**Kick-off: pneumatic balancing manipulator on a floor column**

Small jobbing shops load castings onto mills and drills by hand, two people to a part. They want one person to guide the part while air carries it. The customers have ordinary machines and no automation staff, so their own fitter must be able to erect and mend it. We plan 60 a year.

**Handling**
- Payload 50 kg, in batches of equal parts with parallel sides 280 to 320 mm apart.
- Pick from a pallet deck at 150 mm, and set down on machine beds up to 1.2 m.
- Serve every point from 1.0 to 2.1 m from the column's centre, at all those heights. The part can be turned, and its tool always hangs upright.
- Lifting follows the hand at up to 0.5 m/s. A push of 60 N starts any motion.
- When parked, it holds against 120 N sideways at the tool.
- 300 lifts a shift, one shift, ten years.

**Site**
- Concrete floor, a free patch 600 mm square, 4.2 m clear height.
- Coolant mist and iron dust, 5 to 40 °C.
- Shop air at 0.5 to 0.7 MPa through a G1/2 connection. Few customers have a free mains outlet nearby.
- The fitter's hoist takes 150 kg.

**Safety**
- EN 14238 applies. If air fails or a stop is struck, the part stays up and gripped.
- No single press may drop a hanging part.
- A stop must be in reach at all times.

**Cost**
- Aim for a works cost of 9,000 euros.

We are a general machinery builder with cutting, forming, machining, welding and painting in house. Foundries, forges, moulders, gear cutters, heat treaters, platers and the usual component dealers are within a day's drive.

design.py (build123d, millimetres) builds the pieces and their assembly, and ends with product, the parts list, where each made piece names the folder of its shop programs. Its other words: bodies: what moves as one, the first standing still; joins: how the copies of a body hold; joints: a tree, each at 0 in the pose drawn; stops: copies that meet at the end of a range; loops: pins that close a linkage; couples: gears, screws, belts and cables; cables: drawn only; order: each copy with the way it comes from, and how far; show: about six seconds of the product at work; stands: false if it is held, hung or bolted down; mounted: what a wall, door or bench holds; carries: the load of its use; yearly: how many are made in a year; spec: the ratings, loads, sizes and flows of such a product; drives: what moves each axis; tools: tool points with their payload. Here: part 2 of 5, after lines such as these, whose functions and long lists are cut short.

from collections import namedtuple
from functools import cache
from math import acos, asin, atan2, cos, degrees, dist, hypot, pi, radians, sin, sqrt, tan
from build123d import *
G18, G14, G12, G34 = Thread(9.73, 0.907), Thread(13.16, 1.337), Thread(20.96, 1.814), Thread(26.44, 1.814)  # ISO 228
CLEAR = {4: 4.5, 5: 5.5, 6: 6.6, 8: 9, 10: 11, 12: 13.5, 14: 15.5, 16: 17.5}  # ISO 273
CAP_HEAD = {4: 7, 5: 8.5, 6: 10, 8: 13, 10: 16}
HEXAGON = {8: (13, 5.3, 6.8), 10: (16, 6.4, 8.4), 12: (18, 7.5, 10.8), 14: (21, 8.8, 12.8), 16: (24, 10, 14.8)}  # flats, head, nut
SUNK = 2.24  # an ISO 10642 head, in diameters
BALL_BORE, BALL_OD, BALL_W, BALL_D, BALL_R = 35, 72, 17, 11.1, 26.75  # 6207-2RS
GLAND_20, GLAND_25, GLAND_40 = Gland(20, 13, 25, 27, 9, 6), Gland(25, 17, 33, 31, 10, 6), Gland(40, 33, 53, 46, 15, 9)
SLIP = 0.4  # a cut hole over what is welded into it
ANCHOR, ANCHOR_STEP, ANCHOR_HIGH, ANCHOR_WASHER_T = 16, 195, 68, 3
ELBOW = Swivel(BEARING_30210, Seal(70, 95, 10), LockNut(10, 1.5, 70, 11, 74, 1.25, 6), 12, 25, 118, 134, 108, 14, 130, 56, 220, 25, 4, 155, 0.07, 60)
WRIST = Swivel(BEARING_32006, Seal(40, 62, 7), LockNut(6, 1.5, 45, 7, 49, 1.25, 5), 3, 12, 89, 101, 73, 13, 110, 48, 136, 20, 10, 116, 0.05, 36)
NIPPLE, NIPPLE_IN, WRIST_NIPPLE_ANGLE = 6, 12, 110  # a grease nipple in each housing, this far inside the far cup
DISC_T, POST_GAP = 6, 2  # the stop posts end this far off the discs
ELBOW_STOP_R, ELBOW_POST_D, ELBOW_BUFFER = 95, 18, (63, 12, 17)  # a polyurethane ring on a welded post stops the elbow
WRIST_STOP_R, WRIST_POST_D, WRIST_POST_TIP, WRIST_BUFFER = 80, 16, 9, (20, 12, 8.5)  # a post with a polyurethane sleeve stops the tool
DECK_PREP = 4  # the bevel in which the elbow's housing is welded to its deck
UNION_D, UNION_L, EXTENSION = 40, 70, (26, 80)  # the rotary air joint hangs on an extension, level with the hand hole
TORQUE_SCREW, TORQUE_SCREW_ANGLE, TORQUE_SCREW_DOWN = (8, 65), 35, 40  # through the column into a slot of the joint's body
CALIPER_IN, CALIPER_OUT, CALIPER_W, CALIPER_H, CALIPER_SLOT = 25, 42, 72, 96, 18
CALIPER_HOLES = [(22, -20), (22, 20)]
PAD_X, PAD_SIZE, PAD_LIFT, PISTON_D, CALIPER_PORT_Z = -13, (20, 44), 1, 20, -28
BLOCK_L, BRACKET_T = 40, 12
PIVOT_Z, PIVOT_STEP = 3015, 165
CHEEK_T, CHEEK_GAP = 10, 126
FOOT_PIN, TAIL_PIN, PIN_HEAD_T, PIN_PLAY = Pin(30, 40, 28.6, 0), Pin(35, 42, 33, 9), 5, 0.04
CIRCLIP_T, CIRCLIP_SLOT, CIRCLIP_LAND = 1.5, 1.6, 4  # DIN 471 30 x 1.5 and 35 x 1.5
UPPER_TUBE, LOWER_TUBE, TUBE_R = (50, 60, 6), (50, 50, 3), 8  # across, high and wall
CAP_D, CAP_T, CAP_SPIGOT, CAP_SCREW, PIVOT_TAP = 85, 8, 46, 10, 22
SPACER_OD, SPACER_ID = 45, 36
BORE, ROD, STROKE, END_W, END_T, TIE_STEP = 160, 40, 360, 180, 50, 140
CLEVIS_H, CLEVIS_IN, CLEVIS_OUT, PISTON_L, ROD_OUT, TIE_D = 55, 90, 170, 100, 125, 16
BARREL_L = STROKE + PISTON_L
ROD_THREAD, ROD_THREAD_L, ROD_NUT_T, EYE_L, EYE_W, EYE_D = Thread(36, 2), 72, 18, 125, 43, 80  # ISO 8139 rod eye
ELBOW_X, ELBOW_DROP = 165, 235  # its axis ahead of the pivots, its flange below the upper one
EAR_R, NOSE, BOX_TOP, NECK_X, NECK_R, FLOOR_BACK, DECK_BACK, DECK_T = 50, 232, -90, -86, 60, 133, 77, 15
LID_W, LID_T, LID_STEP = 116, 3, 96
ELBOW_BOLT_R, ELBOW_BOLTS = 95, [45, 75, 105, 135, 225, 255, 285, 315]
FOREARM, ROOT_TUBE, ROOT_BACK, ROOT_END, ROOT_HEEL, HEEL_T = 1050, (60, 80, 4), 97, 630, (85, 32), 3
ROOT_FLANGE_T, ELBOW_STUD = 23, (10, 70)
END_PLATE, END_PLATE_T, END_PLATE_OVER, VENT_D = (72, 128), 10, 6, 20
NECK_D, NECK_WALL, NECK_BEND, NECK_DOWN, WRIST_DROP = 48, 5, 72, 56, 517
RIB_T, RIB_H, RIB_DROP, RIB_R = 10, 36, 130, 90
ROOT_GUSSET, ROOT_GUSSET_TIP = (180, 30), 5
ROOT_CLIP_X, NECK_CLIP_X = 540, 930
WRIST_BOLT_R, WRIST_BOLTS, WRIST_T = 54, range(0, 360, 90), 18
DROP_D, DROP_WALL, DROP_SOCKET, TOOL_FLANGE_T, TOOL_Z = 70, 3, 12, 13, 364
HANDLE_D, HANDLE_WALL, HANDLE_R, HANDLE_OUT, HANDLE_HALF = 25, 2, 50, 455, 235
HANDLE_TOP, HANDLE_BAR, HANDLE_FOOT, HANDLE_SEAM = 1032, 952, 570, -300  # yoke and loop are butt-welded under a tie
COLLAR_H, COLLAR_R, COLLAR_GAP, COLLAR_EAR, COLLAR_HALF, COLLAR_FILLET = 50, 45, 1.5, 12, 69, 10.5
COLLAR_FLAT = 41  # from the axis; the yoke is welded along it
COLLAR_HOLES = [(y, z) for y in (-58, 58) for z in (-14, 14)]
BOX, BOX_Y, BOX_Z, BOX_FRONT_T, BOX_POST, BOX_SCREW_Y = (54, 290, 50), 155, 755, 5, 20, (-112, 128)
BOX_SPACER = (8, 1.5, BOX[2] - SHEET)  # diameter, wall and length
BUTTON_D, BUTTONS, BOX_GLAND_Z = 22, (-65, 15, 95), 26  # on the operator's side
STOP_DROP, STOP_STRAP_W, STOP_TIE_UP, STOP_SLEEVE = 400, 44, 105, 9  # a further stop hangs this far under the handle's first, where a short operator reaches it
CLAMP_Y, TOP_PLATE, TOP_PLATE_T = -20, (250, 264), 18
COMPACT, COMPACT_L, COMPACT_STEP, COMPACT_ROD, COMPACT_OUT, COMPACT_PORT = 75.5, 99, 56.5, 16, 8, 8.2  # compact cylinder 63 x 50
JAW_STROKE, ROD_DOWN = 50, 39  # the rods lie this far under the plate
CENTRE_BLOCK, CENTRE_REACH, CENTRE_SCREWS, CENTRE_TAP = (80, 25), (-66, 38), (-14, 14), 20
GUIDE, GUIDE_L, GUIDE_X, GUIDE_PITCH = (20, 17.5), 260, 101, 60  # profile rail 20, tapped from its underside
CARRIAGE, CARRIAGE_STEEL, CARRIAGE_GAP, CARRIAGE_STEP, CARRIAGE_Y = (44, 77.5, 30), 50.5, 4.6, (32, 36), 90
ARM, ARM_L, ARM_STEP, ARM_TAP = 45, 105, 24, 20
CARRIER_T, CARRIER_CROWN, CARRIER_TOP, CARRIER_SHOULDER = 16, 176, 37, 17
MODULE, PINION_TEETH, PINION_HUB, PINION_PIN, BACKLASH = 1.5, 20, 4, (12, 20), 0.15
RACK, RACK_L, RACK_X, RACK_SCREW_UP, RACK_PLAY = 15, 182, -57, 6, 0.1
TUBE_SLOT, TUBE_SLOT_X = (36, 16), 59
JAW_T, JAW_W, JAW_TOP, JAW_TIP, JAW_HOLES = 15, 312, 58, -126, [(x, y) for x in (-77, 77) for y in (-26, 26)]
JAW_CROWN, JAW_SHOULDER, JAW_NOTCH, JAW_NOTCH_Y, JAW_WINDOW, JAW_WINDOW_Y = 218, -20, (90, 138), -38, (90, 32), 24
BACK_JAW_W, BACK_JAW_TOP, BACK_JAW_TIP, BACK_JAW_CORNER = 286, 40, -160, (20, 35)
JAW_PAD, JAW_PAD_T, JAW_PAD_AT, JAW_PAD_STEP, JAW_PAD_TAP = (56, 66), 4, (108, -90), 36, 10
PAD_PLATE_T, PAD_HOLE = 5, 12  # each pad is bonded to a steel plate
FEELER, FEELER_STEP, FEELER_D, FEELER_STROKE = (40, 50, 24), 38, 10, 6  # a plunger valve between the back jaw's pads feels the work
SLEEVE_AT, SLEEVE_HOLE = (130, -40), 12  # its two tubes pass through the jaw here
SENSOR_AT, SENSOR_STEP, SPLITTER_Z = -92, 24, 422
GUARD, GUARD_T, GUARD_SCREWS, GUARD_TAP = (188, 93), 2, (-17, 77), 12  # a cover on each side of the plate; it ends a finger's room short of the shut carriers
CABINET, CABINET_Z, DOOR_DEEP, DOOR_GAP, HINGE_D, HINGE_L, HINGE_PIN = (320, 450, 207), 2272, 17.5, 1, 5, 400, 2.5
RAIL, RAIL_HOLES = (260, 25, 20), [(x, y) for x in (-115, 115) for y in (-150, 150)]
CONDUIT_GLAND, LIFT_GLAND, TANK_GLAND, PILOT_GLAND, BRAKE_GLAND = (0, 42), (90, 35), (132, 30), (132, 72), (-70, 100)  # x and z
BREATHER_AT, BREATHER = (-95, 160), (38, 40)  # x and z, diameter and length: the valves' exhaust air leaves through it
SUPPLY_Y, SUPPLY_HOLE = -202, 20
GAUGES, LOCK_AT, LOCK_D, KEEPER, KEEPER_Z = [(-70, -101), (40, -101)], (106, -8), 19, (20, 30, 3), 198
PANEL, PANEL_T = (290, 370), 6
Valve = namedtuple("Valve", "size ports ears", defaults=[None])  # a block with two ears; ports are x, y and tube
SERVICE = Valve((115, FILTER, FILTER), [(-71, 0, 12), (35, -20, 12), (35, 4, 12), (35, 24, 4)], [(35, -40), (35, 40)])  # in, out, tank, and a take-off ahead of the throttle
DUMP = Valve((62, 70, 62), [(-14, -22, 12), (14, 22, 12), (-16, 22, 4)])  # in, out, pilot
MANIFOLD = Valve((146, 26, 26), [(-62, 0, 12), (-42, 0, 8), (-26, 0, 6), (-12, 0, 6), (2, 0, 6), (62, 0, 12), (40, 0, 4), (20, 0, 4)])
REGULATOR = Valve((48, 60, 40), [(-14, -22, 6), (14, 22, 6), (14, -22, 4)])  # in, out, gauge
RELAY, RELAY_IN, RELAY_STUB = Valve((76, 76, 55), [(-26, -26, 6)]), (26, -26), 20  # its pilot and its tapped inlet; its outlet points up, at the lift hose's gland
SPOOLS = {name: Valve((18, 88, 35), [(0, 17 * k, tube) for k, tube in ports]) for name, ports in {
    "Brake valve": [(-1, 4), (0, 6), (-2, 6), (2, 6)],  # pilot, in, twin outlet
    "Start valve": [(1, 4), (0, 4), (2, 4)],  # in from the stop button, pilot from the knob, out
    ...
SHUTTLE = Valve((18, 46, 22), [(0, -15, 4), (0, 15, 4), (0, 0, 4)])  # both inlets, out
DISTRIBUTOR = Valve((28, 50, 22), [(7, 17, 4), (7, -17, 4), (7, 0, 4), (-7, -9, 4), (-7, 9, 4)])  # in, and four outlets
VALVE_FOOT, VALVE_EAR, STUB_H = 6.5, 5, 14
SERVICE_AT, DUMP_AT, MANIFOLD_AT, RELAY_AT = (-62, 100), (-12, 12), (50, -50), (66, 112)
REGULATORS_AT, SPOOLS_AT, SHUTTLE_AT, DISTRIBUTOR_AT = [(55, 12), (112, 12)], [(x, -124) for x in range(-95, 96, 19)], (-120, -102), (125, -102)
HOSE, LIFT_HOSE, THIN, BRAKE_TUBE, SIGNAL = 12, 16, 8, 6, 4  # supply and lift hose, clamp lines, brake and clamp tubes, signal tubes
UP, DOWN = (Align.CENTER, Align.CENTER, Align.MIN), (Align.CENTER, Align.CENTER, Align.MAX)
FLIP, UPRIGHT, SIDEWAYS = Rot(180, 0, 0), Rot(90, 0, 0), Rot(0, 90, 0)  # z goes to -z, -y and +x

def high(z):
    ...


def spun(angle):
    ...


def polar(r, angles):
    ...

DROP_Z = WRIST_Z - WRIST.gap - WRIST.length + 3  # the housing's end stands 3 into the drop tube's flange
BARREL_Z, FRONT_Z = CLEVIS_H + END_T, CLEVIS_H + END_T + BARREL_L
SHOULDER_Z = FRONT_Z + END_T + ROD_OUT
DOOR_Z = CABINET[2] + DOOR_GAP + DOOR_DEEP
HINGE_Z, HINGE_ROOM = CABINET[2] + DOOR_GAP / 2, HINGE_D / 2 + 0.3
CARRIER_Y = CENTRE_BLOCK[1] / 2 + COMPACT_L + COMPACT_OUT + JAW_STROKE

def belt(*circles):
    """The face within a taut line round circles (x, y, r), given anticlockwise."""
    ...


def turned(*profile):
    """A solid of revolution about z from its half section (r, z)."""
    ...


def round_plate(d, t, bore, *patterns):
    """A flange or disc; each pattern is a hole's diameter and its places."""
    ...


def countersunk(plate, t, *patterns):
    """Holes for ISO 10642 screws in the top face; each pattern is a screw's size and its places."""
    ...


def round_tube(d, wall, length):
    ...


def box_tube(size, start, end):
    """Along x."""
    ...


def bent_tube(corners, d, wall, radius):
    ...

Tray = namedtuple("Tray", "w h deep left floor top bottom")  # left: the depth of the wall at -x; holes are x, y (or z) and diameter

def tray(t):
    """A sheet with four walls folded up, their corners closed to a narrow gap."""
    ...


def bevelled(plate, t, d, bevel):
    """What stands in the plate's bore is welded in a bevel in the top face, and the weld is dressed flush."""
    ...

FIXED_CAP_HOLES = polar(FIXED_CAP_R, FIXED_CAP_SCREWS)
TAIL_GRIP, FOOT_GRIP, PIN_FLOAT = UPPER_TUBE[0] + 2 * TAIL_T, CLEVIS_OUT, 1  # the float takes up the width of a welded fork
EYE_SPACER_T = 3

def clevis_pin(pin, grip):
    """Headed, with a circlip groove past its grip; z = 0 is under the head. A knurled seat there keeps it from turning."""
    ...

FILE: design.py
def make_foot_pin():
    return clevis_pin(FOOT_PIN, FOOT_GRIP)


def make_eye_spacer():
    return round_plate(SPACER_OD, EYE_SPACER_T, TAIL_PIN.d + SLIP)


# ================================================================ elbow bracket: x from the elbow's axis toward the mast
LID_HOLES = [(x * LID_STEP / 2, y * LID_STEP / 2) for x in (-1, 1) for y in (-1, 1)]


def make_elbow_cheek():
    foot = -PIVOT_STEP - EAR_R
    with BuildPart() as plate:
        with BuildSketch() as outline:
            ear = polar(EAR_R, [160])[0]
            Polygon((-NOSE, foot), (0, foot), (EAR_R, -PIVOT_STEP), (EAR_R, 0), ear, (NECK_X, BOX_TOP), (-NOSE, BOX_TOP), align=None)
            fillet(outline.vertices().sort_by_distance((NECK_X, BOX_TOP))[0], NECK_R)
            with Locations((0, 0), (0, -PIVOT_STEP)):
                Circle(EAR_R)
                Circle(CAP_SPIGOT / 2, mode=Mode.SUBTRACT)
                with Locations(*FIXED_CAP_HOLES):
                    Circle(3, mode=Mode.SUBTRACT)
        extrude(amount=CHEEK_T)
    return plate.part


def elbow_plate(back, t, hole, places):
    with BuildPart() as plate:
        with BuildSketch():
            with Locations((ELBOW_X - NOSE, 0)):
                Rectangle(NOSE - ELBOW_X + back, CHEEK_GAP, align=(Align.MIN, Align.CENTER))
            Circle((ELBOW.od + SLIP) / 2, mode=Mode.SUBTRACT)
            with Locations(*places):
                Circle(hole / 2, mode=Mode.SUBTRACT)
        extrude(amount=t)
    return plate.part


def make_elbow_floor():
    return elbow_plate(FLOOR_BACK, CHEEK_T, ELBOW_POST_D + SLIP, [(ELBOW_STOP_R, 0)])


def make_elbow_deck():
    return bevelled(elbow_plate(DECK_BACK, DECK_T, 5, LID_HOLES), DECK_T, ELBOW.od, DECK_PREP)


def make_elbow_lid():
    with BuildPart() as lid:
        with BuildSketch():
            RectangleRounded(LID_W, LID_W, 10)
            with Locations(*LID_HOLES):
                Circle(CLEAR[5] / 2, mode=Mode.SUBTRACT)
        extrude(amount=LID_T)
    return lid.part


def make_nose_plate():
    """Carries the elbow's caliper; x points forward."""
    tip, front = ELBOW.disc_r + CALIPER_OUT, NOSE - ELBOW_X
    with BuildPart() as plate:
        with BuildSketch() as outline:
            side = [(25, -CHEEK_GAP / 2), (front, -CHEEK_GAP / 2), (tip, -CALIPER_W / 2)]
            Polygon(*side, *[(x, -y) for x, y in reversed(side)], align=None)
            fillet(outline.vertices().group_by(Axis.X)[-1], 10)
            Circle(ELBOW.od / 2, mode=Mode.SUBTRACT)
            with Locations(*[(ELBOW.disc_r + x, y) for x, y in CALIPER_HOLES]):
                Circle(CLEAR[8] / 2, mode=Mode.SUBTRACT)
        extrude(amount=BRACKET_T)
    return plate.part


# ================================================================ forearm: x from the elbow's axis, z from the root tube's top
HEEL = [(-ROOT_BACK, ROOT_HEEL[1] - ROOT_TUBE[1] / 2), (ROOT_HEEL[0] - ROOT_BACK, -ROOT_TUBE[1] / 2)]  # the slope under the root's back end
HEEL_ANGLE = degrees(atan2(ROOT_HEEL[1], ROOT_HEEL[0]))
NECK_START = ROOT_END + END_PLATE_T
NECK_PATH = [(NECK_START, 0, -NECK_DOWN), (FOREARM, 0, -NECK_DOWN), (FOREARM, 0, WRIST_T - DROP_SOCKET - WRIST_DROP)]


def make_root_flange():
    return round_plate(ELBOW.flange_d, ROOT_FLANGE_T, ELBOW.pilot_d + SLIP, (CLEAR[10], polar(ELBOW_BOLT_R, ELBOW_BOLTS)))


def make_root_tube():
    with BuildPart() as tube:
        add(box_tube(ROOT_TUBE, -ROOT_BACK, ROOT_END))
        with BuildSketch(Plane.XZ):
            Polygon(*HEEL, (HEEL[0][0], HEEL[1][1]), align=None)
        extrude(amount=ROOT_TUBE[0], both=True, mode=Mode.SUBTRACT)
        with Locations((ROOT_CLIP_X, 0, ROOT_TUBE[1] / 2)):
            Hole(2.5, ROOT_TUBE[2] + 1)
    return tube.part


def heel_plate(length):
    with BuildPart() as plate:
        Box(length, ROOT_TUBE[0] - 4, HEEL_T, align=(Align.MIN, Align.CENTER, Align.MIN))
    return plate.part


def make_root_cap():
    return heel_plate(ROOT_TUBE[1] - ROOT_HEEL[1] - 2)


def make_heel_plate():
    return heel_plate(round(hypot(*ROOT_HEEL)) - 8)


def make_end_plate():
    """It takes the tube and its rib; y = 0 is the root tube's top."""
    with BuildPart() as plate:
        with BuildSketch():
            with Locations((0, END_PLATE_OVER)):
                RectangleRounded(*END_PLATE, TUBE_R, align=(Align.CENTER, Align.MAX))
            with Locations((0, -NECK_DOWN)):
                Circle(VENT_D / 2, mode=Mode.SUBTRACT)
        extrude(amount=END_PLATE_T)
    return plate.part


def make_root_gusset():
    """Carries the rib's line on under the root tube; its origin is the corner between tube and end plate."""
    long, deep = ROOT_GUSSET
    with BuildPart() as plate:
        with BuildSketch():
            Polygon((0, 0), (-long, 0), (-long, -ROOT_GUSSET_TIP), (0, -deep), align=None)
        extrude(amount=RIB_T)
    return plate.part


def make_forearm_tube():
    with BuildPart() as tube:
        add(bent_tube(NECK_PATH, NECK_D, NECK_WALL, NECK_BEND))
        with Locations((NECK_CLIP_X, 0, NECK_D / 2 - NECK_DOWN)):
            Hole(2.5, NECK_WALL + 1)
    return tube.part


def make_forearm_rib():
    """Lies under the tube and follows the inside of its bend; its origin is the inner corner."""
    back = NECK_START + NECK_D / 2 - FOREARM
    with BuildPart() as rib:
        with BuildSketch() as outline:
            Polygon((back, 0), (back, -RIB_H), (-RIB_T, -RIB_H), (-RIB_T, -RIB_DROP), (0, -RIB_DROP), (0, 0), align=None)
            fillet(outline.vertices().sort_by_distance((0, 0))[0], NECK_BEND - NECK_D / 2)
            fillet(outline.vertices().sort_by_distance((-RIB_T, -RIB_H))[0], RIB_R)
        extrude(amount=RIB_T)
    return rib.part


def wrist_ring(bore, t):
    return round_plate(WRIST.flange_d, t, bore + SLIP, (CLEAR[10], polar(WRIST_BOLT_R, WRIST_BOLTS)))


def make_forearm_flange():
    return wrist_ring(NECK_D, WRIST_T)


# ================================================================ drop tube, handle and clamp
DROP_FOOT = TOOL_Z + TOOL_FLANGE_T // 2
DROP_L = DROP_Z - WRIST_T + DROP_SOCKET - DROP_FOOT
HANDLE_BACK = -COLLAR_FLAT - HANDLE_D / 2
YOKE_PATH, HANDLE_PATH = ([(x, HANDLE_HALF, z) for x, z in side] + [(x, -HANDLE_HALF, z) for x, z in reversed(side)] for side in (
    [(HANDLE_SEAM, HANDLE_TOP), (HANDLE_BACK, HANDLE_TOP)], [(HANDLE_SEAM, HANDLE_TOP), (-HANDLE_OUT, HANDLE_TOP), (-HANDLE_OUT, HANDLE_FOOT)]))
COPE_GAP = 0.4  # each end, so that the bar swings into the loop
COPE_X = HANDLE_HALF - COPE_GAP
BAR_HALF = HANDLE_HALF - 7  # the coped ends keep a blunt lip
BOX_TRAY = Tray(*BOX, BOX[2], [(0, y, CLEAR[4]) for y in BOX_SCREW_Y], [], [(0, BOX_GLAND_Z, GLAND_25.d + SLIP)])
SPLITTER = Valve((44, 28, 28), [], [(0, -19), (0, 19)])  # on the front of the drop tube
GUIDE_HOLES = [k * GUIDE_PITCH for k in range(-2, 3)]
GUIDE_SCREWS = [(x, y) for x in (-GUIDE_X, GUIDE_X) for y in GUIDE_HOLES]
COMPACT_HOLES = [(i * COMPACT_STEP / 2, j * COMPACT_STEP / 2) for i in (-1, 1) for j in (-1, 1)]
CARRIAGE_HOLES = [(i * CARRIAGE_STEP[0] / 2, j * CARRIAGE_STEP[1] / 2) for i in (-1, 1) for j in (-1, 1)]
ARM_END, ARM_HOLES = CARRIER_Y - CARRIAGE_Y, [(s * ARM_STEP - ARM) / 2 for s in (-1, 1)]
ARM_SCREWS = [(x, ROD_DOWN - CARRIAGE[2] + z) for x in (-GUIDE_X, GUIDE_X) for z in ARM_HOLES]
PITCH_R = MODULE * PINION_TEETH / 2
RACK_BACK, PINION_SEAT = PITCH_R - MODULE + RACK, RACK_X + RACK / 2 + PINION_HUB + 0.5
RACK_SCREWS = [(s * RACK_X, s * (RACK_BACK - RACK_SCREW_UP)) for s in (1, -1)]  # the fork jaw takes the upper rack, the back jaw the lower
FEELER_HOLES = [(0, JAW_PAD_AT[1] + s * FEELER_STEP / 2) for s in (-1, 1)]
SENSOR_HOLES, SENSOR_TAP = [SENSOR_AT + s * SENSOR_STEP / 2 for s in (-1, 1)], 12
GUARD_PLACES = [Pos(s * TOP_PLATE[0] / 2, CLAMP_Y + y, TOP_PLATE_T / 2) * Rot(0, s * 90, 0) for s in (-1, 1) for y in GUARD_SCREWS]  # on the plate's edges
PAD_PLACES = [(s * JAW_PAD_AT[0], JAW_PAD_AT[1]) for s in (-1, 1)]
PAD_HOLES = [(x, y + s * JAW_PAD_STEP / 2) for x, y in PAD_PLACES for s in (-1, 1)]


def make_drop_flange():
    return wrist_ring(DROP_D, WRIST_T)


def make_drop_tube():
    with BuildPart() as tube:
        add(round_tube(DROP_D, DROP_WALL, DROP_L))
        with Locations(*[Pos(0, -DROP_D / 2, SPLITTER_Z - DROP_FOOT + y) * UPRIGHT for _, y in SPLITTER.ears]):
            Hole(2, DROP_WALL + 1)
    return tube.part


def make_tool_flange():
    return wrist_ring(DROP_D, TOOL_FLANGE_T)


def make_handle_loop():
    return bent_tube(HANDLE_PATH, HANDLE_D, HANDLE_WALL, HANDLE_R)


def make_handle_yoke():
    return bent_tube(YOKE_PATH, HANDLE_D, HANDLE_WALL, HANDLE_R)


def make_handle_bar():
    with BuildPart() as bar:
        with Locations(SIDEWAYS * high(-BAR_HALF)):
            add(round_tube(HANDLE_D, HANDLE_WALL, 2 * BAR_HALF))
        with GridLocations(2 * COPE_X, 0, 2, 1):
            Hole(HANDLE_D / 2)
    return bar.part


def make_collar_half():
    """Four bolts at 10 N m draw the two halves onto the drop tube."""
    with BuildPart() as half:
        with BuildSketch() as outline:
            Circle(COLLAR_R)
            Rectangle(2 * (COLLAR_GAP + COLLAR_EAR), 2 * COLLAR_HALF)
            fillet(outline.vertices().filter_by(lambda v: abs(v.Y) < COLLAR_R and abs(v.X) < COLLAR_R / 2), COLLAR_FILLET)
            Circle(DROP_D / 2, mode=Mode.SUBTRACT)
            split(bisect_by=Plane.YZ.offset(COLLAR_GAP))
            split(bisect_by=Plane.YZ.offset(COLLAR_FLAT), keep=Keep.BOTTOM)
        extrude(amount=COLLAR_H / 2, both=True)
        with Locations(*[Pos(0, y, z) * SIDEWAYS for y, z in COLLAR_HOLES]):
            Hole(CLEAR[8] / 2)
    return half.part


def make_box_front():
    """Carries the buttons, with a post up and down to the handle's bars."""
    foot, top = HANDLE_FOOT + HANDLE_D / 2 - BOX_Z, HANDLE_BAR - HANDLE_D / 2 - BOX_Z
    with BuildPart() as plate:
        with BuildSketch():
            Rectangle(*BOX[:2])
            with Locations((0, (foot + top) / 2)):
                Rectangle(BOX_POST, top - foot)
            with Locations(*[(0, -y) for y in BOX_SCREW_Y]):
                Circle(2, mode=Mode.SUBTRACT)
            with Locations(*[(0, -y) for y in BUTTONS]):
                Circle((BUTTON_D + SLIP) / 2, mode=Mode.SUBTRACT)
        extrude(amount=BOX_FRONT_T)
    return plate.part


def make_stop_strap():
    """Hangs from the handle's lower bar; its origin is the stop button's hole."""
    top = HANDLE_FOOT - HANDLE_D / 2 - BOX_Z + BUTTONS[0] + STOP_DROP
    with BuildPart() as strap:
        with BuildSketch():
            with Locations((0, top)):
                Rectangle(STOP_STRAP_W, top + STOP_STRAP_W / 2, align=(Align.CENTER, Align.MAX))
            Circle((BUTTON_D + SLIP) / 2, mode=Mode.SUBTRACT)
        extrude(amount=BOX_FRONT_T)
    return strap.part


def make_box_spacer():
    return round_tube(*BOX_SPACER)


def make_button_box():
    return tray(BOX_TRAY)


def make_clamp_plate():
    """Its underside is faced for the rails; the cylinders' tubes go down through two slots."""
    with BuildPart() as plate:
        with BuildSketch():
            with Locations((0, CLAMP_Y)):
                RectangleRounded(*TOP_PLATE, 6)
                for d, places in ((CLEAR[8], [(x, 0) for x in CENTRE_SCREWS]), (CLEAR[6], GUIDE_SCREWS)):
                    with Locations(*places):
                        Circle(d / 2, mode=Mode.SUBTRACT)
                with Locations(*[(TUBE_SLOT_X, s * (CENTRE_BLOCK[1] / 2 + COMPACT_L - COMPACT_PORT)) for s in (-1, 1)]):
                    SlotOverall(*TUBE_SLOT, mode=Mode.SUBTRACT)
            with Locations(*polar(WRIST_BOLT_R, WRIST_BOLTS)):
                Circle(5, mode=Mode.SUBTRACT)
        extrude(amount=TOP_PLATE_T)
        with Locations(*[Pos(-TOP_PLATE[0] / 2, y, TOP_PLATE_T / 2) * SIDEWAYS for y in SENSOR_HOLES]):
            Cylinder(2, SENSOR_TAP, align=UP, mode=Mode.SUBTRACT)
        with Locations(*GUARD_PLACES):
            Hole(3, GUARD_TAP)
    return plate.part


def guard(notched):
    """Covers cylinders, racks and slides from the side; y = 0 is the plate's top."""
    with BuildPart() as sheet:
        with BuildSketch() as outline:
            Rectangle(*GUARD, align=(Align.CENTER, Align.MAX))
            if notched:
                with Locations((SENSOR_AT - CLAMP_Y, -TOP_PLATE_T / 2)):
                    Rectangle(SENSOR[1] + 6, SENSOR[2] + 6, mode=Mode.SUBTRACT)
            fillet(outline.vertices(), 4)
            with Locations(*[(y, -TOP_PLATE_T / 2) for y in GUARD_SCREWS]):
                Circle(CLEAR[6] / 2, mode=Mode.SUBTRACT)
        extrude(amount=GUARD_T)
    return sheet.part


def make_clamp_guard():
    return guard(False)


def make_notched_guard():
    """On the grip sensor's side."""
    return guard(True)


def make_centre_block():
    """Carries both cylinders, and the pinion in a fork whose prongs back the racks; z runs along the rods' axis."""
    wide, t = CENTRE_BLOCK
    with BuildPart() as block:
        with BuildSketch():
            with Locations((CENTRE_REACH[0], ROD_DOWN)):
                Rectangle(CENTRE_REACH[1] - CENTRE_REACH[0], wide, align=(Align.MIN, Align.MAX))
            with Locations((PINION_SEAT, 0)):
                RectangleRounded(wide, 2 * (RACK_BACK + RACK_PLAY), PINION_HUB, align=(Align.MAX, Align.CENTER), mode=Mode.SUBTRACT)
            with Locations(*COMPACT_HOLES):
                Circle(3, mode=Mode.SUBTRACT)
        extrude(amount=t / 2, both=True)
        with Locations(*[Pos(x, ROD_DOWN, 0) * UPRIGHT for x in CENTRE_SCREWS]):
            Cylinder(4, CENTRE_TAP, align=UP, mode=Mode.SUBTRACT)
        with Locations(Pos(PINION_SEAT, 0, 0) * SIDEWAYS):
            Cylinder(5, CENTRE_TAP, align=UP, mode=Mode.SUBTRACT)
    return block.part


def make_slide_arm():
    """From a carriage to the carrier plate; its origin is the middle of the carriage's face."""
    with BuildPart() as arm:
        with Locations((0, ARM_END, 0)):
            Box(ARM, ARM_L, ARM, align=(Align.CENTER, Align.MAX, Align.MAX))
        with Locations(*CARRIAGE_HOLES):
            Hole(CLEAR[5] / 2)
        with Locations(*[Pos(0, ARM_END, z) * UPRIGHT for z in ARM_HOLES]):
            Cylinder(4, ARM_TAP, align=UP, mode=Mode.SUBTRACT)
    return arm.part


CARRIER_HOLES = [(10, [(0, 0)]), (8, ARM_SCREWS), (6, RACK_SCREWS)]


def make_carrier_plate():
    """Joins piston rod, arms and rack behind a jaw; its crown passes between the rails."""
    half, foot = GUIDE_X + ARM / 2, ROD_DOWN - CARRIAGE[2] - ARM
    side = [(half, foot), (half, CARRIER_SHOULDER), (CARRIER_CROWN / 2, CARRIER_SHOULDER), (CARRIER_CROWN / 2, CARRIER_TOP)]
    with BuildPart() as plate:
        with BuildSketch() as outline:
            Polygon(*side, *[(-x, y) for x, y in reversed(side)], align=None)
            fillet(outline.vertices(), 3)
            with Locations(*JAW_HOLES):
                Circle(5, mode=Mode.SUBTRACT)
        extrude(amount=CARRIER_T)
    return countersunk(plate.part, CARRIER_T, *CARRIER_HOLES)


def jaw(side, window=None, holes=()):
    """From the right half of its outline; the pads' holes are blind, in the inner face."""
    with BuildPart() as plate:
        with BuildSketch() as outline:
            Polygon(*side, *[(-x, y) for x, y in reversed(side)], align=None)
            fillet(outline.vertices(), 3)
            for d, places in ((CLEAR[10], JAW_HOLES), *holes):
                with Locations(*places):
                    Circle(d / 2, mode=Mode.SUBTRACT)
            if window:
                with Locations((0, JAW_WINDOW_Y)):
                    RectangleRounded(*window, 3, mode=Mode.SUBTRACT)
        extrude(amount=JAW_T)
        with Locations(*[(x, y, JAW_T) for x, y in PAD_HOLES]):
            Hole(2.5, JAW_PAD_TAP)
    return plate.part


def make_fork_jaw():
    return jaw([(JAW_NOTCH[0] / 2, JAW_NOTCH_Y), (JAW_NOTCH[1] / 2, JAW_TIP), (JAW_W / 2, JAW_TIP), (JAW_W / 2, JAW_SHOULDER), (JAW_CROWN / 2, JAW_TOP)], JAW_WINDOW)


def make_back_jaw():
    half = BACK_JAW_W / 2
    return jaw([(half - BACK_JAW_CORNER[0], BACK_JAW_TIP), (half, BACK_JAW_TIP + BACK_JAW_CORNER[1]), (half, BACK_JAW_TOP)],
               holes=[(FEELER_D + 1, [(0, JAW_PAD_AT[1])]), (4, FEELER_HOLES), (SLEEVE_HOLE, [SLEEVE_AT])])


def pad_blank(t, hole):
    with BuildPart() as pad:
        with BuildSketch():
            RectangleRounded(*JAW_PAD, 5)
            with GridLocations(0, JAW_PAD_STEP, 1, 2):
                Circle(hole / 2, mode=Mode.SUBTRACT)
        extrude(amount=t)
    return pad.part


def make_pad_plate():
    with BuildPart() as plate:
        add(pad_blank(PAD_PLATE_T, CLEAR[5]))
        with Locations(high(PAD_PLATE_T)):
            with GridLocations(0, JAW_PAD_STEP, 1, 2):
                CounterSinkHole(CLEAR[5] / 2, SUNK * 2.5, counter_sink_angle=90)
    return plate.part


def make_jaw_pad():
    return pad_blank(JAW_PAD_T, PAD_HOLE)


# ================================================================ cabinet
CABINET_TRAY = Tray(*CABINET, HINGE_Z - HINGE_ROOM, [(x, y, CLEAR[8]) for x, y in RAIL_HOLES] + [(0, SUPPLY_Y, SUPPLY_HOLE)],
                    [(*p, g.d + SLIP) for p, g in ((CONDUIT_GLAND, GLAND_40), (LIFT_GLAND, GLAND_25), (TANK_GLAND, GLAND_20), (PILOT_GLAND, GLAND_20))],
                    [(*p, g.d + SLIP) for p, g in ((BRAKE_GLAND, GLAND_20), (BREATHER_AT, GLAND_25))])
DOOR_TRAY = Tray(*CABINET[:2], DOOR_DEEP, DOOR_Z - HINGE_Z - HINGE_ROOM, [(x, -y, 10) for x, y in GAUGES] + [(LOCK_AT[0], -LOCK_AT[1], LOCK_D + SLIP)], [], [])
VALVES = [(SERVICE, SERVICE_AT), (DUMP, DUMP_AT), (MANIFOLD, MANIFOLD_AT), (RELAY, RELAY_AT), *[(REGULATOR, p) for p in REGULATORS_AT],
          *zip(SPOOLS.values(), SPOOLS_AT), (SHUTTLE, SHUTTLE_AT), (DISTRIBUTOR, DISTRIBUTOR_AT)]


def ears(valve):
    """Its two screws lie at the ends of its longer side, unless it names their places."""
    w, h, _ = valve.size
    return valve.ears or [(s * (w / 2 + VALVE_EAR), 0) if w > h else (0, s * (h / 2 + VALVE_EAR)) for s in (-1, 1)]


VALVE_SCREWS = [(x + u, y + v) for valve, (x, y) in VALVES for u, v in ears(valve)]


def make_cabinet():
    return tray(CABINET_TRAY)


def make_door():
    return tray(DOOR_TRAY)


def make_keeper():
    with BuildPart() as plate:
        with BuildSketch() as outline:
            Rectangle(*KEEPER[:2], align=(Align.MAX, Align.CENTER))
            chamfer(outline.vertices().group_by(Axis.X)[0], 6)
        extrude(amount=KEEPER[2])
    return plate.part


def make_valve_panel():
    with BuildPart() as panel:
        with BuildSketch():
            RectangleRounded(*PANEL, 8)
            for d, places in ((CLEAR[8], RAIL_HOLES), (4, VALVE_SCREWS)):
                with Locations(*places):
                    Circle(d / 2, mode=Mode.SUBTRACT)
        extrude(amount=PANEL_T)
    return panel.part


# ================================================================ bought parts: fasteners
def hexagon(flats, height):
    """A hexagon with its corners turned off, on z = 0."""
    corner = flats / sqrt(3)
    drop = (corner - flats / 2) * tan(radians(30))
    with BuildPart() as part:
        with BuildSketch():
            RegularPolygon(flats / 2, 6, major_radius=False)
        extrude(amount=height)
        add(turned((0, 0), (flats / 2 - 0.1, 0), (corner + 0.1, drop), (corner + 0.1, height - drop), (flats / 2 - 0.1, height), (0, height)), mode=Mode.INTERSECT)
    return part.part


@cache
def screw(standard, d, length):
    r, cone = d / 2, (SUNK - 1) * d / 2
    shank = [(r, 0.05 * d - length), (0.45 * d, -length), (0, -length)]
    with BuildPart() as part:
        if standard == "ISO4017":
            add(hexagon(*HEXAGON[d][:2]))
            add(turned((0, 0), (r, 0), *shank))
        elif standard == "ROD":
            add(turned((0, 0), (r, 0), *shank))
        else:
            head = {"ISO4762": [(0, d), (CAP_HEAD.get(d, 0) / 2 - 0.1 * d, d), (CAP_HEAD.get(d, 0) / 2, 0.9 * d), (CAP_HEAD.get(d, 0) / 2, 0), (r, 0)],
                    "ISO7380": [(0, 0.55 * d), (0.5 * d, 0.55 * d), (0.8 * d, 0.33 * d), (0.95 * d, 0.08 * d), (0.95 * d, 0), (r, 0)],
                    "ISO10642": [(0, 0), (r + cone, 0), (r, -cone)],
                    "ISO4026": [(0, 0), (r, 0)]}[standard]
            add(turned(*head, *shank))
            with BuildSketch(Plane.XY.offset(head[0][1])):
                RegularPolygon((0.4 if standard == "ISO4762" else 0.3) * d, 6, major_radius=False)
            extrude(amount=-0.42 * d, mode=Mode.SUBTRACT)
    return part.part


@cache
def hex_nut(d, flats=None, height=None):
    with BuildPart() as nut:
        add(hexagon(flats or HEXAGON[d][0], height or HEXAGON[d][2]))
        Hole(d / 2)
    return nut.part


@cache
def nylon_nut(d):
    """ISO 7040."""
    flats, _, height = HEXAGON[d]
    with BuildPart() as nut:
        add(hex_nut(d))
        add(turned((d / 2, height), (0.47 * flats, height), (0.4 * flats, 1.36 * height), (d / 2, 1.36 * height)))
    return nut.part


def make_anchor():
    """An M16 bonded anchor from the floor up; its length in the concrete is left off"""
    return turned((0, 0), (ANCHOR / 2, 0), (ANCHOR / 2, ANCHOR_HIGH - 12), (ANCHOR / 2 - 3, ANCHOR_HIGH - 9), (ANCHOR / 2 - 3, ANCHOR_HIGH), (0, ANCHOR_HIGH))


def make_anchor_washer():
    return round_plate(30, ANCHOR_WASHER_T, 17)


def make_grease_nipple():
    """DIN 71412 A."""
    with BuildPart() as nipple:
        add(turned((0, -5.5), (2.4, -5.5), (NIPPLE / 2, -4.9), (NIPPLE / 2, 3), (2.45, 4.4), (2.45, 5.8), (3.25, 6.8), (3.25, 7.9), (1.6, 10.5), (0, 10.5)))
        add(hexagon(7, 3))
    return nipple.part


def make_pinion_screw():
    """ISO 7379; z = 0 is the end of its shoulder."""
    r, long = PINION_PIN[0] / 2 - 0.02, PINION_PIN[1]
    with BuildPart() as bolt:
        add(turned((0, -16), (4.3, -16), (5, -15.3), (5, 0), (r, 0), (r, long), (9, long), (9, long + 8), (8, long + 9), (0, long + 9)))
        with BuildSketch(Plane.XY.offset(long + 9)):
            RegularPolygon(3, 6, major_radius=False)
        extrude(amount=-5, mode=Mode.SUBTRACT)
    return bolt.part


def circlip(pin):
    inner = pin.groove / 2
    with BuildPart() as ring:
        with BuildSketch():
            with Locations((0, 0.7)):
                Circle(inner + 2.8)
            with Locations((-4.1, -inner - 2), (4.1, -inner - 2)):
                Circle(2.6)
                Circle(1, mode=Mode.SUBTRACT)
            Circle(inner, mode=Mode.SUBTRACT)
            Rectangle(4.2, 2 * inner, align=(Align.CENTER, Align.MAX), mode=Mode.SUBTRACT)
        extrude(amount=CIRCLIP_T)
    return ring.part


# ================================================================ bought parts: bearings, seals and lock nuts
@cache
def taper_cup(b):
    slope = tan(radians(b.angle))
    return turned((0.06 - b.apex * slope, 0), (b.od / 2 - 1.5, 0), (b.od / 2, 1.5), (b.od / 2, b.c), (0.06 + (b.c - b.apex) * slope, b.c))

@cache
def taper_cone(b):
    """The inner ring with its rollers and cage; its back lies at z = t."""
    half = radians(b.angle - b.lean)
    slope, long = tan(radians(b.lean) - half), 0.68 * b.b
    low, top = b.t - 0.87 * b.b, b.t - 0.19 * b.b
    r_low, r_top = ((z - b.apex) * slope + 0.05 for z in (low, top))
    cage, flare, rib = (b.bore + b.od) / 4 + 0.2 * b.roller, 0.41 * b.b * tan(radians(b.lean)), 0.12 * b.roller
    with BuildPart() as ring:
        with Locations(high((low + top) / 2)):
            Cone(cage - flare, cage + flare, 0.82 * b.b)
            Cone(cage - flare - rib, cage + flare - rib, 0.82 * b.b, mode=Mode.SUBTRACT)
        with Locations(*[spun(360 * k / b.count) * high(b.apex) * Rot(0, b.lean, 0) * high(b.reach) for k in range(b.count)]):
            Cone((b.reach - long / 2) * tan(half), (b.reach + long / 2) * tan(half), long)
        add(turned((b.bore / 2, b.t - b.b), (r_low + rib, b.t - b.b), (r_low + rib, low), (r_low, low), (r_top, top), (r_top + 3 * rib, top),
                   (r_top + 3 * rib, b.t), (b.bore / 2 + b.corner, b.t), (b.bore / 2, b.t - b.corner)))
    return ring.part


def bearing_places(s):
    return [high(-s.near - s.bearing.t), high(s.bearing.t - s.far) * FLIP]


def shaft_seal(s):
    r, h, w = s.d / 2, (s.od - s.d) / 2, s.w
    case = [(0.93, 0), (1, 0.1), (1, 0.9), (0.93, 1), (0.76, 1), (0.72, 0.95), (0.72, 0.28)]
    lip = [(0.3, 0.28), (0.25, 0.42), (0.3, 0.56), (0.4, 0.62), (0.36, 0.88), (0.23, 0.95), (0, 0.76), (0, 0.68), (0.2, 0.28), (0.22, 0)]
    return turned(*[(r + a * h, b * w) for a, b in case], *[(r + a * w, b * w) for a, b in lip])


def lock_nut(s):
    with BuildPart() as nut:
        r, out, t = s.bearing.bore / 2, s.nut.od / 2, s.nut.t
        add(turned((r, 0), (out - 2.5, 0), (out, 2), (out, t), (r, t)))
        with PolarLocations(out, 4):
            Box(5, s.nut.key, t, align=UP, mode=Mode.SUBTRACT)
    return nut.part


def tab_washer(s):
    """Its tongue lies in the spindle's keyway, and one tooth is bent into a slot of the nut."""
    r, n = s.bearing.bore / 2, s.nut
    with BuildPart() as washer:
        with BuildSketch():
            Circle(n.od / 2 - 2.5)
            with PolarLocations(n.washer_od / 2 - 3, 13, 180):
                Rectangle(6, n.key - 1)
            Circle(r + 0.1, mode=Mode.SUBTRACT)
            with Locations((r - 1, 0)):
                Rectangle(4, n.key - 0.2)
        extrude(amount=n.washer_t)
        with Locations((1.2 - n.od / 2, 0, 0)):
            Box(n.washer_t, n.key - 1, 5, align=UP)
    return washer.part


def make_ball_inner_ring():
    r = BALL_BORE / 2
    with BuildPart() as ring:
        add(turned((r + 1, 0), (23.5, 0), (23.5, BALL_W), (r + 1, BALL_W), (r, BALL_W - 1), (r, 1)))
        with Locations(high(BALL_W / 2)):
            Torus(BALL_R, BALL_D / 2 + 0.03, mode=Mode.SUBTRACT)
    return ring.part


def make_ball_outer_ring():
    """With its balls and both seals."""
    r = BALL_OD / 2
    half = [(30, 2), (23.55, 2), (23.55, 0.5), (31, 0.5), (31, 0), (r - 1, 0), (r, 1)]
    with BuildPart() as ring:
        add(turned(*half, *[(x, BALL_W - z) for x, z in reversed(half)]))
        with Locations(*[(x, y, BALL_W / 2) for x, y in polar(BALL_R, range(20, 360, 40))]):
            Sphere(BALL_D / 2)
    return ring.part


# ================================================================ bought parts: actuators
def make_cylinder_body():
    """Both end caps, the tie rods with their nuts, and the rear clevis."""
    with BuildPart() as body:
        for z in (CLEVIS_H, FRONT_Z):
            with BuildSketch(Plane.XY.offset(z)):
                RectangleRounded(END_W, END_W, 16)
            extrude(amount=END_T)
        with BuildSketch(Plane.XY.offset(CLEVIS_H)):
            RectangleRounded(END_W - 4, END_W - 4, 16)
        extrude(amount=-18)
        for y in (CLEVIS_OUT / 2, -CLEVIS_IN / 2):
            with BuildSketch(Plane.XZ.offset(-y)):
                add(belt((0, 0, FOOT_PIN.d), (55, CLEVIS_H - 12, 6), (-55, CLEVIS_H - 12, 6)))
                Circle(FOOT_PIN.d / 2, mode=Mode.SUBTRACT)
            extrude(amount=(CLEVIS_OUT - CLEVIS_IN) / 2)
        with Locations(high(FRONT_Z + END_T)):
            Cylinder(32.5, 30, align=UP)
            with GridLocations(TIE_STEP, TIE_STEP, 2, 2):
                add(hexagon(24, 13))
                Cylinder(TIE_D / 2, BARREL_L + END_T + 5, align=DOWN)
            Cylinder(ROD / 2 + 0.05, 2 * END_T, mode=Mode.SUBTRACT)
        for z in (BARREL_Z - END_T / 2, FRONT_Z + END_T / 2):
            with Locations(Pos(END_W / 2, 0, z) * SIDEWAYS):
                Hole(G34.d / 2, 16)
                Hole(8, 45)
        for z in (BARREL_Z, FRONT_Z):
            with Locations((END_W / 2 - 37, 0, z)):
                Cylinder(8, END_T, mode=Mode.SUBTRACT)
    return body.part


def make_cylinder_barrel():
    return round_tube(BORE + 10, 5, BARREL_L)


def make_cylinder_rod():
    """With its piston, drawn fully in."""
    piston, top, thread = BARREL_Z + PISTON_L, SHOULDER_Z + ROD_THREAD_L, ROD_THREAD.d / 2
    return turned((0, BARREL_Z), (BORE / 2 - 0.05, BARREL_Z), (BORE / 2 - 0.05, piston), (ROD / 2, piston), (ROD / 2, SHOULDER_Z),
                  (thread, SHOULDER_Z), (thread, top - 1.5), (thread - 1.5, top), (0, top))


def make_rod_eye():
    with BuildPart() as eye:
        with BuildSketch(Plane.XZ):
            add(belt((0, EYE_L, EYE_D / 2), (0, 78, 20)))
        extrude(amount=14, both=True)
        with Locations(high(EYE_L) * UPRIGHT):
            add(turned((0, -EYE_W / 2), (24, -EYE_W / 2), (29, -14), (29, 14), (24, EYE_W / 2), (0, EYE_W / 2)))
            Cylinder(TAIL_PIN.d / 2, 2 * EYE_W, mode=Mode.SUBTRACT)
        add(turned((0, 0), (29, 0), (29, 24), (23, 28), (23, 68), (13, 80), (0, 80)))
        Cylinder(ROD_THREAD.d / 2, ROD_THREAD_L - ROD_NUT_T + 3, align=UP, mode=Mode.SUBTRACT)
    return eye.part


def make_caliper_body():
    with BuildPart() as body:
        with Locations(((CALIPER_OUT - CALIPER_IN) / 2, 0)):
            Box(CALIPER_IN + CALIPER_OUT, CALIPER_W, CALIPER_H)
        fillet(body.edges().filter_by(Axis.Z).group_by(Axis.X)[-1], 20)
        fillet(body.edges().filter_by(Axis.Z).group_by(Axis.X)[0], 14)
        chamfer([edge for k in (0, -1) for edge in body.edges().group_by(Axis.Z)[k]], 1.5)
        with Locations((3, 0)):
            Box(2 * CALIPER_IN, 2 * CALIPER_W, CALIPER_SLOT, align=(Align.MAX, Align.CENTER, Align.CENTER), mode=Mode.SUBTRACT)
        with Locations((8, -CALIPER_W / 2), (8, CALIPER_W / 2)):
            Cylinder(3, CALIPER_H, mode=Mode.SUBTRACT)  # the waist between cylinder and foot
        with Locations((PAD_X, 0, -DISC_T / 2 - PAD_LIFT)):
            Box(*PAD_SIZE, CALIPER_SLOT / 2, align=DOWN)
        with Locations((PAD_X, 0, 0)):
            Cylinder(PISTON_D / 2 + 0.05, 34, align=UP, mode=Mode.SUBTRACT)
        with Locations(*[side * Pos(x, y, CALIPER_H / 2) for side in (Location(), FLIP) for x, y in CALIPER_HOLES]):
            Hole(4, 22)
        with Locations(Pos(CALIPER_OUT, 0, CALIPER_PORT_Z) * SIDEWAYS):
            Hole(G14.d / 2, 11)
    return body.part


def make_caliper_piston():
    with BuildPart() as piston:
        with Locations((PAD_X, 0, DISC_T / 2 + PAD_LIFT)):
            Box(*PAD_SIZE, (CALIPER_SLOT - DISC_T) / 2 - PAD_LIFT, align=UP)
            Cylinder(PISTON_D / 2, 28, align=UP)
    return piston.part


COMPACT_PORTS = [Pos(0, -COMPACT / 2, z) * UPRIGHT for z in (COMPACT_PORT, COMPACT_L - COMPACT_PORT)]  # to open, to shut


def make_clamp_cylinder():
    """Two caps and a barrel; its back lies on z = 0."""
    end = 2 * COMPACT_PORT
    with BuildPart() as body:
        for z, side, long in ((0, COMPACT, end), (end, COMPACT - 0.6, COMPACT_L - 2 * end), (COMPACT_L - end, COMPACT, end)):
            with BuildSketch(Plane.XY.offset(z)):
                RectangleRounded(side, side, 7.5)
            extrude(amount=long)
        with BuildSketch(Plane.XY.offset(end)):  # grooves for sensors
            with PolarLocations(COMPACT / 2 - 2, 3, 0, 270):
                Rectangle(5, 5.2)
        extrude(amount=COMPACT_L - 2 * end, mode=Mode.SUBTRACT)
        with Locations(*COMPACT_HOLES):
            Hole(3.4)
        with Locations(*[(x, y, z) for x, y in COMPACT_HOLES for z in (8, COMPACT_L - 8)]):
            Cylinder(4, 16, mode=Mode.SUBTRACT)
        with Locations(*COMPACT_PORTS):
            Hole(G18.d / 2, 7.5)
        with Locations(high(COMPACT_L)):
            Hole(COMPACT_ROD / 2 + 0.1, COMPACT_L - end)
    return body.part


def make_clamp_rod():
    """z = 0 is its end; the piston is left out"""
    with BuildPart() as rod:
        Cylinder(COMPACT_ROD / 2, COMPACT_L + COMPACT_OUT - 2 * COMPACT_PORT - 0.5, align=DOWN)
        with GridLocations(13 + COMPACT_ROD, 0, 2, 1):
            Box(COMPACT_ROD, COMPACT_ROD, COMPACT_OUT - 1, align=DOWN, mode=Mode.SUBTRACT)  # flats for a spanner
        Hole(5, 16)
    return rod.part


def guide_bar(long, play):
    """The rail's section along y, hanging under z = 0."""
    w, waist, h = GUIDE[0] / 2 + play, 7.3 + play, GUIDE[1] + play
    side = [(w, 0), (w, -7.9), (waist, -10.2), (waist, -11.9), (w, -14), (w, 0.9 - h), (w - 0.9, -h)]
    with BuildPart() as bar:
        with BuildSketch(Plane.XZ):
            Polygon(*side, *[(-x, z) for x, z in reversed(side)], align=None)
        extrude(amount=long / 2, both=True)
    return bar.part


def make_guide_rail():
    with BuildPart() as rail:
        add(guide_bar(GUIDE_L, 0))
        with Locations(*[(0, y) for y in GUIDE_HOLES]):
            Hole(3, 10)
    return rail.part


def make_carriage():
    """A steel block between two end caps; z = 0 is the rail's seat."""
    w, long, h = CARRIAGE
    with BuildPart() as block:
        with Locations(high(-CARRIAGE_GAP)):
            Box(w, CARRIAGE_STEEL, h - CARRIAGE_GAP, align=DOWN)
            Box(w - 1.4, long, h - CARRIAGE_GAP - 1.3, align=DOWN)
        add(guide_bar(long, 0.15), mode=Mode.SUBTRACT)
        with Locations(*[(x, y, -h) for x, y in CARRIAGE_HOLES]):
            Cylinder(2.5, 6, align=UP, mode=Mode.SUBTRACT)
    return block.part


PRESSURE_ANGLE, RACK_END = radians(20), Pos(-CARRIER_Y, RACK - MODULE - RACK_SCREW_UP, 0) * SIDEWAYS * FLIP


def make_rack():
    """Its pitch line is the x axis, with a gap at the origin; its teeth point to -y."""
    pitch, end = pi * MODULE, RACK_L - CARRIER_Y
    gap = [(pitch / 4 + BACKLASH / 4 - y * tan(PRESSURE_ANGLE), y) for y in (-1.25 * MODULE, 1.25 * MODULE)]
    with BuildPart() as rack:
        with BuildSketch():
            with Locations((end, -MODULE)):
                Rectangle(RACK_L, RACK, align=(Align.MAX, Align.MIN))
            with Locations(*[(k * pitch, 0) for k in range(-int(CARRIER_Y / pitch), int(end / pitch) + 1)]):
                Polygon(*gap, *[(-x, y) for x, y in reversed(gap)], align=None, mode=Mode.SUBTRACT)
        extrude(amount=RACK / 2, both=True)
        with Locations(RACK_END):
            Hole(3, 14)
    return rack.part


def make_pinion():
    base, root, tip = PITCH_R * cos(PRESSURE_ANGLE), PITCH_R - 1.25 * MODULE, PITCH_R + MODULE

    def involute(r):
        return sqrt((r / base) ** 2 - 1) - acos(base / r)

    def flank(side):
        half = (pi * MODULE - BACKLASH) / 4 / PITCH_R + involute(PITCH_R)
        return [polar(r, [side * degrees(half - involute(r))])[0] for r in (base, PITCH_R + MODULE / 4, tip)]

    low, top = flank(-1), flank(1)
    with BuildSketch() as tooth:
        with BuildLine():
            ThreePointArc(*low)
            Line(low[2], top[2])
            ThreePointArc(*top)
            Polyline(top[0], (root - 1, top[0][1]), (root - 1, low[0][1]), low[0])
        make_face()
    with BuildPart() as gear:
        with BuildSketch():
            Circle(root)
            with PolarLocations(0, PINION_TEETH):
                add(tooth.sketch)
        extrude(amount=RACK / 2, both=True)
        Cylinder(root - 2, RACK / 2 + PINION_HUB, align=UP)
        Hole(PINION_PIN[0] / 2 + 0.01)
    return gear.part


def make_elbow_buffer():
    return round_plate(*ELBOW_BUFFER)


def make_wrist_buffer():
    return round_plate(*WRIST_BUFFER)


# ================================================================ bought parts: air supply and controls
UNION_SLOT = (TORQUE_SCREW[0] + 0.4, 6.5, 20)


def extension(t, d, long, stud_l):
    """A pipe extension: male toward -z, female at its far end."""
    r = t.d / 2
    with BuildPart() as pipe:
        add(turned((0, -stud_l), (r - 1, -stud_l), (r, 1 - stud_l), (r, 0), (d / 2, 0), (d / 2, long), (0, long)))
        with BuildSketch(Plane.XY.offset(long)):
            RegularPolygon(round(0.57 * t.d) / 2, 6, major_radius=False)
        extrude(amount=-long - stud_l, mode=Mode.SUBTRACT)
        with Locations(high(long)):
            Hole(r, stud_l + 2)
    return pipe.part


def make_union_rotor():
    with BuildPart() as rotor:
        add(turned((0, 12), (G12.d / 2 - 1, 12), (G12.d / 2, 11), (G12.d / 2, -5), (9, -5), (9, -20), (14, -20), (14, -28), (9, -28), (9, -52), (0, -52)))
        with Locations(high(-10)):
            add(hexagon(27, 10))
        Hole(6)
    return rotor.part


def make_union_body():
    """It rides on its rotor; a screw's tip in its slot keeps it from turning, and leaves it free otherwise."""
    r, (wide, deep, long) = UNION_D / 2, UNION_SLOT
    with BuildPart() as body:
        add(turned((9.05, -12), (r, -12), (r, 1 - UNION_L), (r - 1, -UNION_L), (G12.d / 2, -UNION_L), (G12.d / 2, 12 - UNION_L), (6, 12 - UNION_L), (6, -52.25), (9.05, -52.25),
                   (9.05, -28.25), (14.05, -28.25), (14.05, -19.75), (9.05, -19.75)))
        with Locations((r, (wide - TORQUE_SCREW[0]) / 2, -TORQUE_SCREW_DOWN)):
            Box(2 * deep, wide, long, mode=Mode.SUBTRACT)
    return body.part


STUD_L, SMALL_STUD_L, FITTING_H, ELBOW_H, ELBOW_REACH = 9, 6, 26, 19, 30


@cache
def push_in(thread, tube, elbow=False):
    """A push-in fitting: its thread points to -z, and the tube goes in from +z, or from +x into an elbow."""
    body = tube / 2 + 3.5
    with BuildPart() as fitting:
        add(hexagon(max(round(thread.d) + 3, tube + 7), 7))
        Cylinder(thread.d / 2, SMALL_STUD_L if thread == G18 else STUD_L, align=DOWN)
        Cylinder(body, ELBOW_H + body if elbow else FITTING_H - 3, align=UP)
        mouth = Pos(ELBOW_REACH, 0, ELBOW_H) * SIDEWAYS if elbow else high(FITTING_H)
        with Locations(mouth * high(-3)):
            Cylinder(body - 0.3, ELBOW_REACH - 3 if elbow else 5, align=DOWN)
            Cylinder(body - 1.5, 3, align=UP)
        with Locations(mouth):
            Hole(tube / 2 + 0.1, 18)
            Hole(tube / 2 - 2, ELBOW_REACH)
        with Locations(high(ELBOW_H)):
            Cylinder(tube / 2 - 2, ELBOW_H + STUD_L, align=DOWN, mode=Mode.SUBTRACT)
    return fitting.part


INLET_L, SHUT_OFF_L, CHECK_L, STOP_BLOCK = 16, 60, 44, (50, 64, 66)
STOP_INLET = Pos(0, STOP_BLOCK[1] / 2, STOP_BLOCK[2] / 2) * Rot(-90, 0, 0)


def make_air_inlet():
    """G1/2 female outside, a 12 mm push-in socket inside."""
    with BuildPart() as inlet:
        add(turned((0, -22), (9, -22), (9, -10), (G12.d / 2, -10), (G12.d / 2, 4), (0, 4)))
        add(hexagon(26, INLET_L))
        Hole(4.5)
        with Locations(high(INLET_L)):
            Hole(G12.d / 2, 12)
        with Locations(high(-22)):
            Cylinder(6.1, 16, align=UP, mode=Mode.SUBTRACT)
    return inlet.part


def make_stop_valve():
    """Screwed into the air inlet, with the stop head on its front and the supply from below. Struck, it shuts the supply off and vents the machine."""
    with BuildPart() as valve:
        Box(*STOP_BLOCK, align=UP)
        fillet(valve.edges().filter_by(Axis.Z), 4)
        Cylinder(G12.d / 2, STUD_L, align=DOWN)
        with Locations(Pos(0, -STOP_BLOCK[1] / 2, STOP_BLOCK[2] / 2) * UPRIGHT):
            Cone(11, 8, 26, align=UP)  # the exhaust's silencer
        with Locations(high(STOP_BLOCK[2] / 2)):
            Hole(6, STOP_BLOCK[2])
        with Locations(STOP_INLET):
            Hole(6, STOP_BLOCK[1] / 2 + 6)
            Hole(G12.d / 2, 12)
        with Locations(high(STOP_BLOCK[2])):
            Hole(BUTTON_D / 2, BUTTON_THREAD + 2)
    return valve.part


def make_shut_off_valve():
    """Open: its lever lies along the pipe. Shut, it vents the machine's side and takes a padlock."""
    with BuildPart() as valve:
        add(turned((0, -STUD_L), (G12.d / 2, -STUD_L), (G12.d / 2, 4), (12, 4), (12, 12), (16, 16), (16, 44), (12, 48), (12, SHUT_OFF_L), (0, SHUT_OFF_L)))
        for z in (0, SHUT_OFF_L - 12):
            with Locations(high(z)):
                add(hexagon(26, 12))
        with Locations(high(SHUT_OFF_L / 2) * UPRIGHT):
            Cylinder(6, 32, align=UP)
            with Locations((0, -10, 30)):
                Box(18, 100, 3, align=(Align.CENTER, Align.MIN, Align.MIN))
            with Locations((0, 24, 33)):
                Hole(3.5, 3)
        Hole(7)
        with Locations(high(SHUT_OFF_L)):
            Hole(G12.d / 2, 12)
    return valve.part


def in_line(t, d, long, flats, bore):
    """The round body of a valve that stands in a pipe: male toward -z, female at its far end."""
    with BuildPart() as valve:
        add(turned((0, -STUD_L), (t.d / 2, -STUD_L), (t.d / 2, 4), (d / 2, 4), (d / 2, long), (0, long)))
        add(hexagon(flats, 10))
        Hole(bore / 2)
        with Locations(high(long)):
            Hole(t.d / 2, 12)
    return valve.part


def make_non_return_valve():
    """Keeps the tank's air in the machine when the shop's supply fails; its poppet is not drawn"""
    return in_line(G12, 25, CHECK_L, 26, 12)


def make_coupling_plug():
    with BuildPart() as plug:
        add(turned((0, -STUD_L), (G12.d / 2, -STUD_L), (G12.d / 2, 4), (7, 4), (7, 20), (5, 22), (5, 25), (6.5, 26), (6.5, 29), (5, 34), (0, 34)))
        add(hexagon(24, 9))
        Hole(4)
    return plug.part


def with_sockets(block, long, *sockets):
    """Push-in sockets of one length; each is the frame of its mouth, and its tube."""
    with BuildPart() as part:
        add(block)
        for mouth, tube in sockets:
            with Locations(mouth):
                Cylinder(tube / 2 + 2.5, long, align=DOWN)
                Hole(tube / 2 + 0.1, min(long, 12))
    return part.part


BURST_L, BLOCKING_L = 52, 70  # both stand in the lift cylinder's port
SENSE_TAP, BLEED_TAP, BLOCKING_PILOT = (Pos(0, -27, z) * UPRIGHT for z in (18, 31, 29))


def make_burst_valve():
    """Shuts when the cylinder empties faster than the arm may sink. Two taps on its cylinder side lead through the end switch to the interlock and, through 2 mm, to the lowering valve."""
    return with_sockets(in_line(G34, 32, BURST_L, 34, 16), 14, (SENSE_TAP, SIGNAL), (BLEED_TAP, BRAKE_TUBE))


def make_overspeed_valve():
    """In the idle side's port: it shuts when the arm rises too fast, and the trapped air brakes the piston."""
    return in_line(G34, 32, BURST_L, 34, 16)
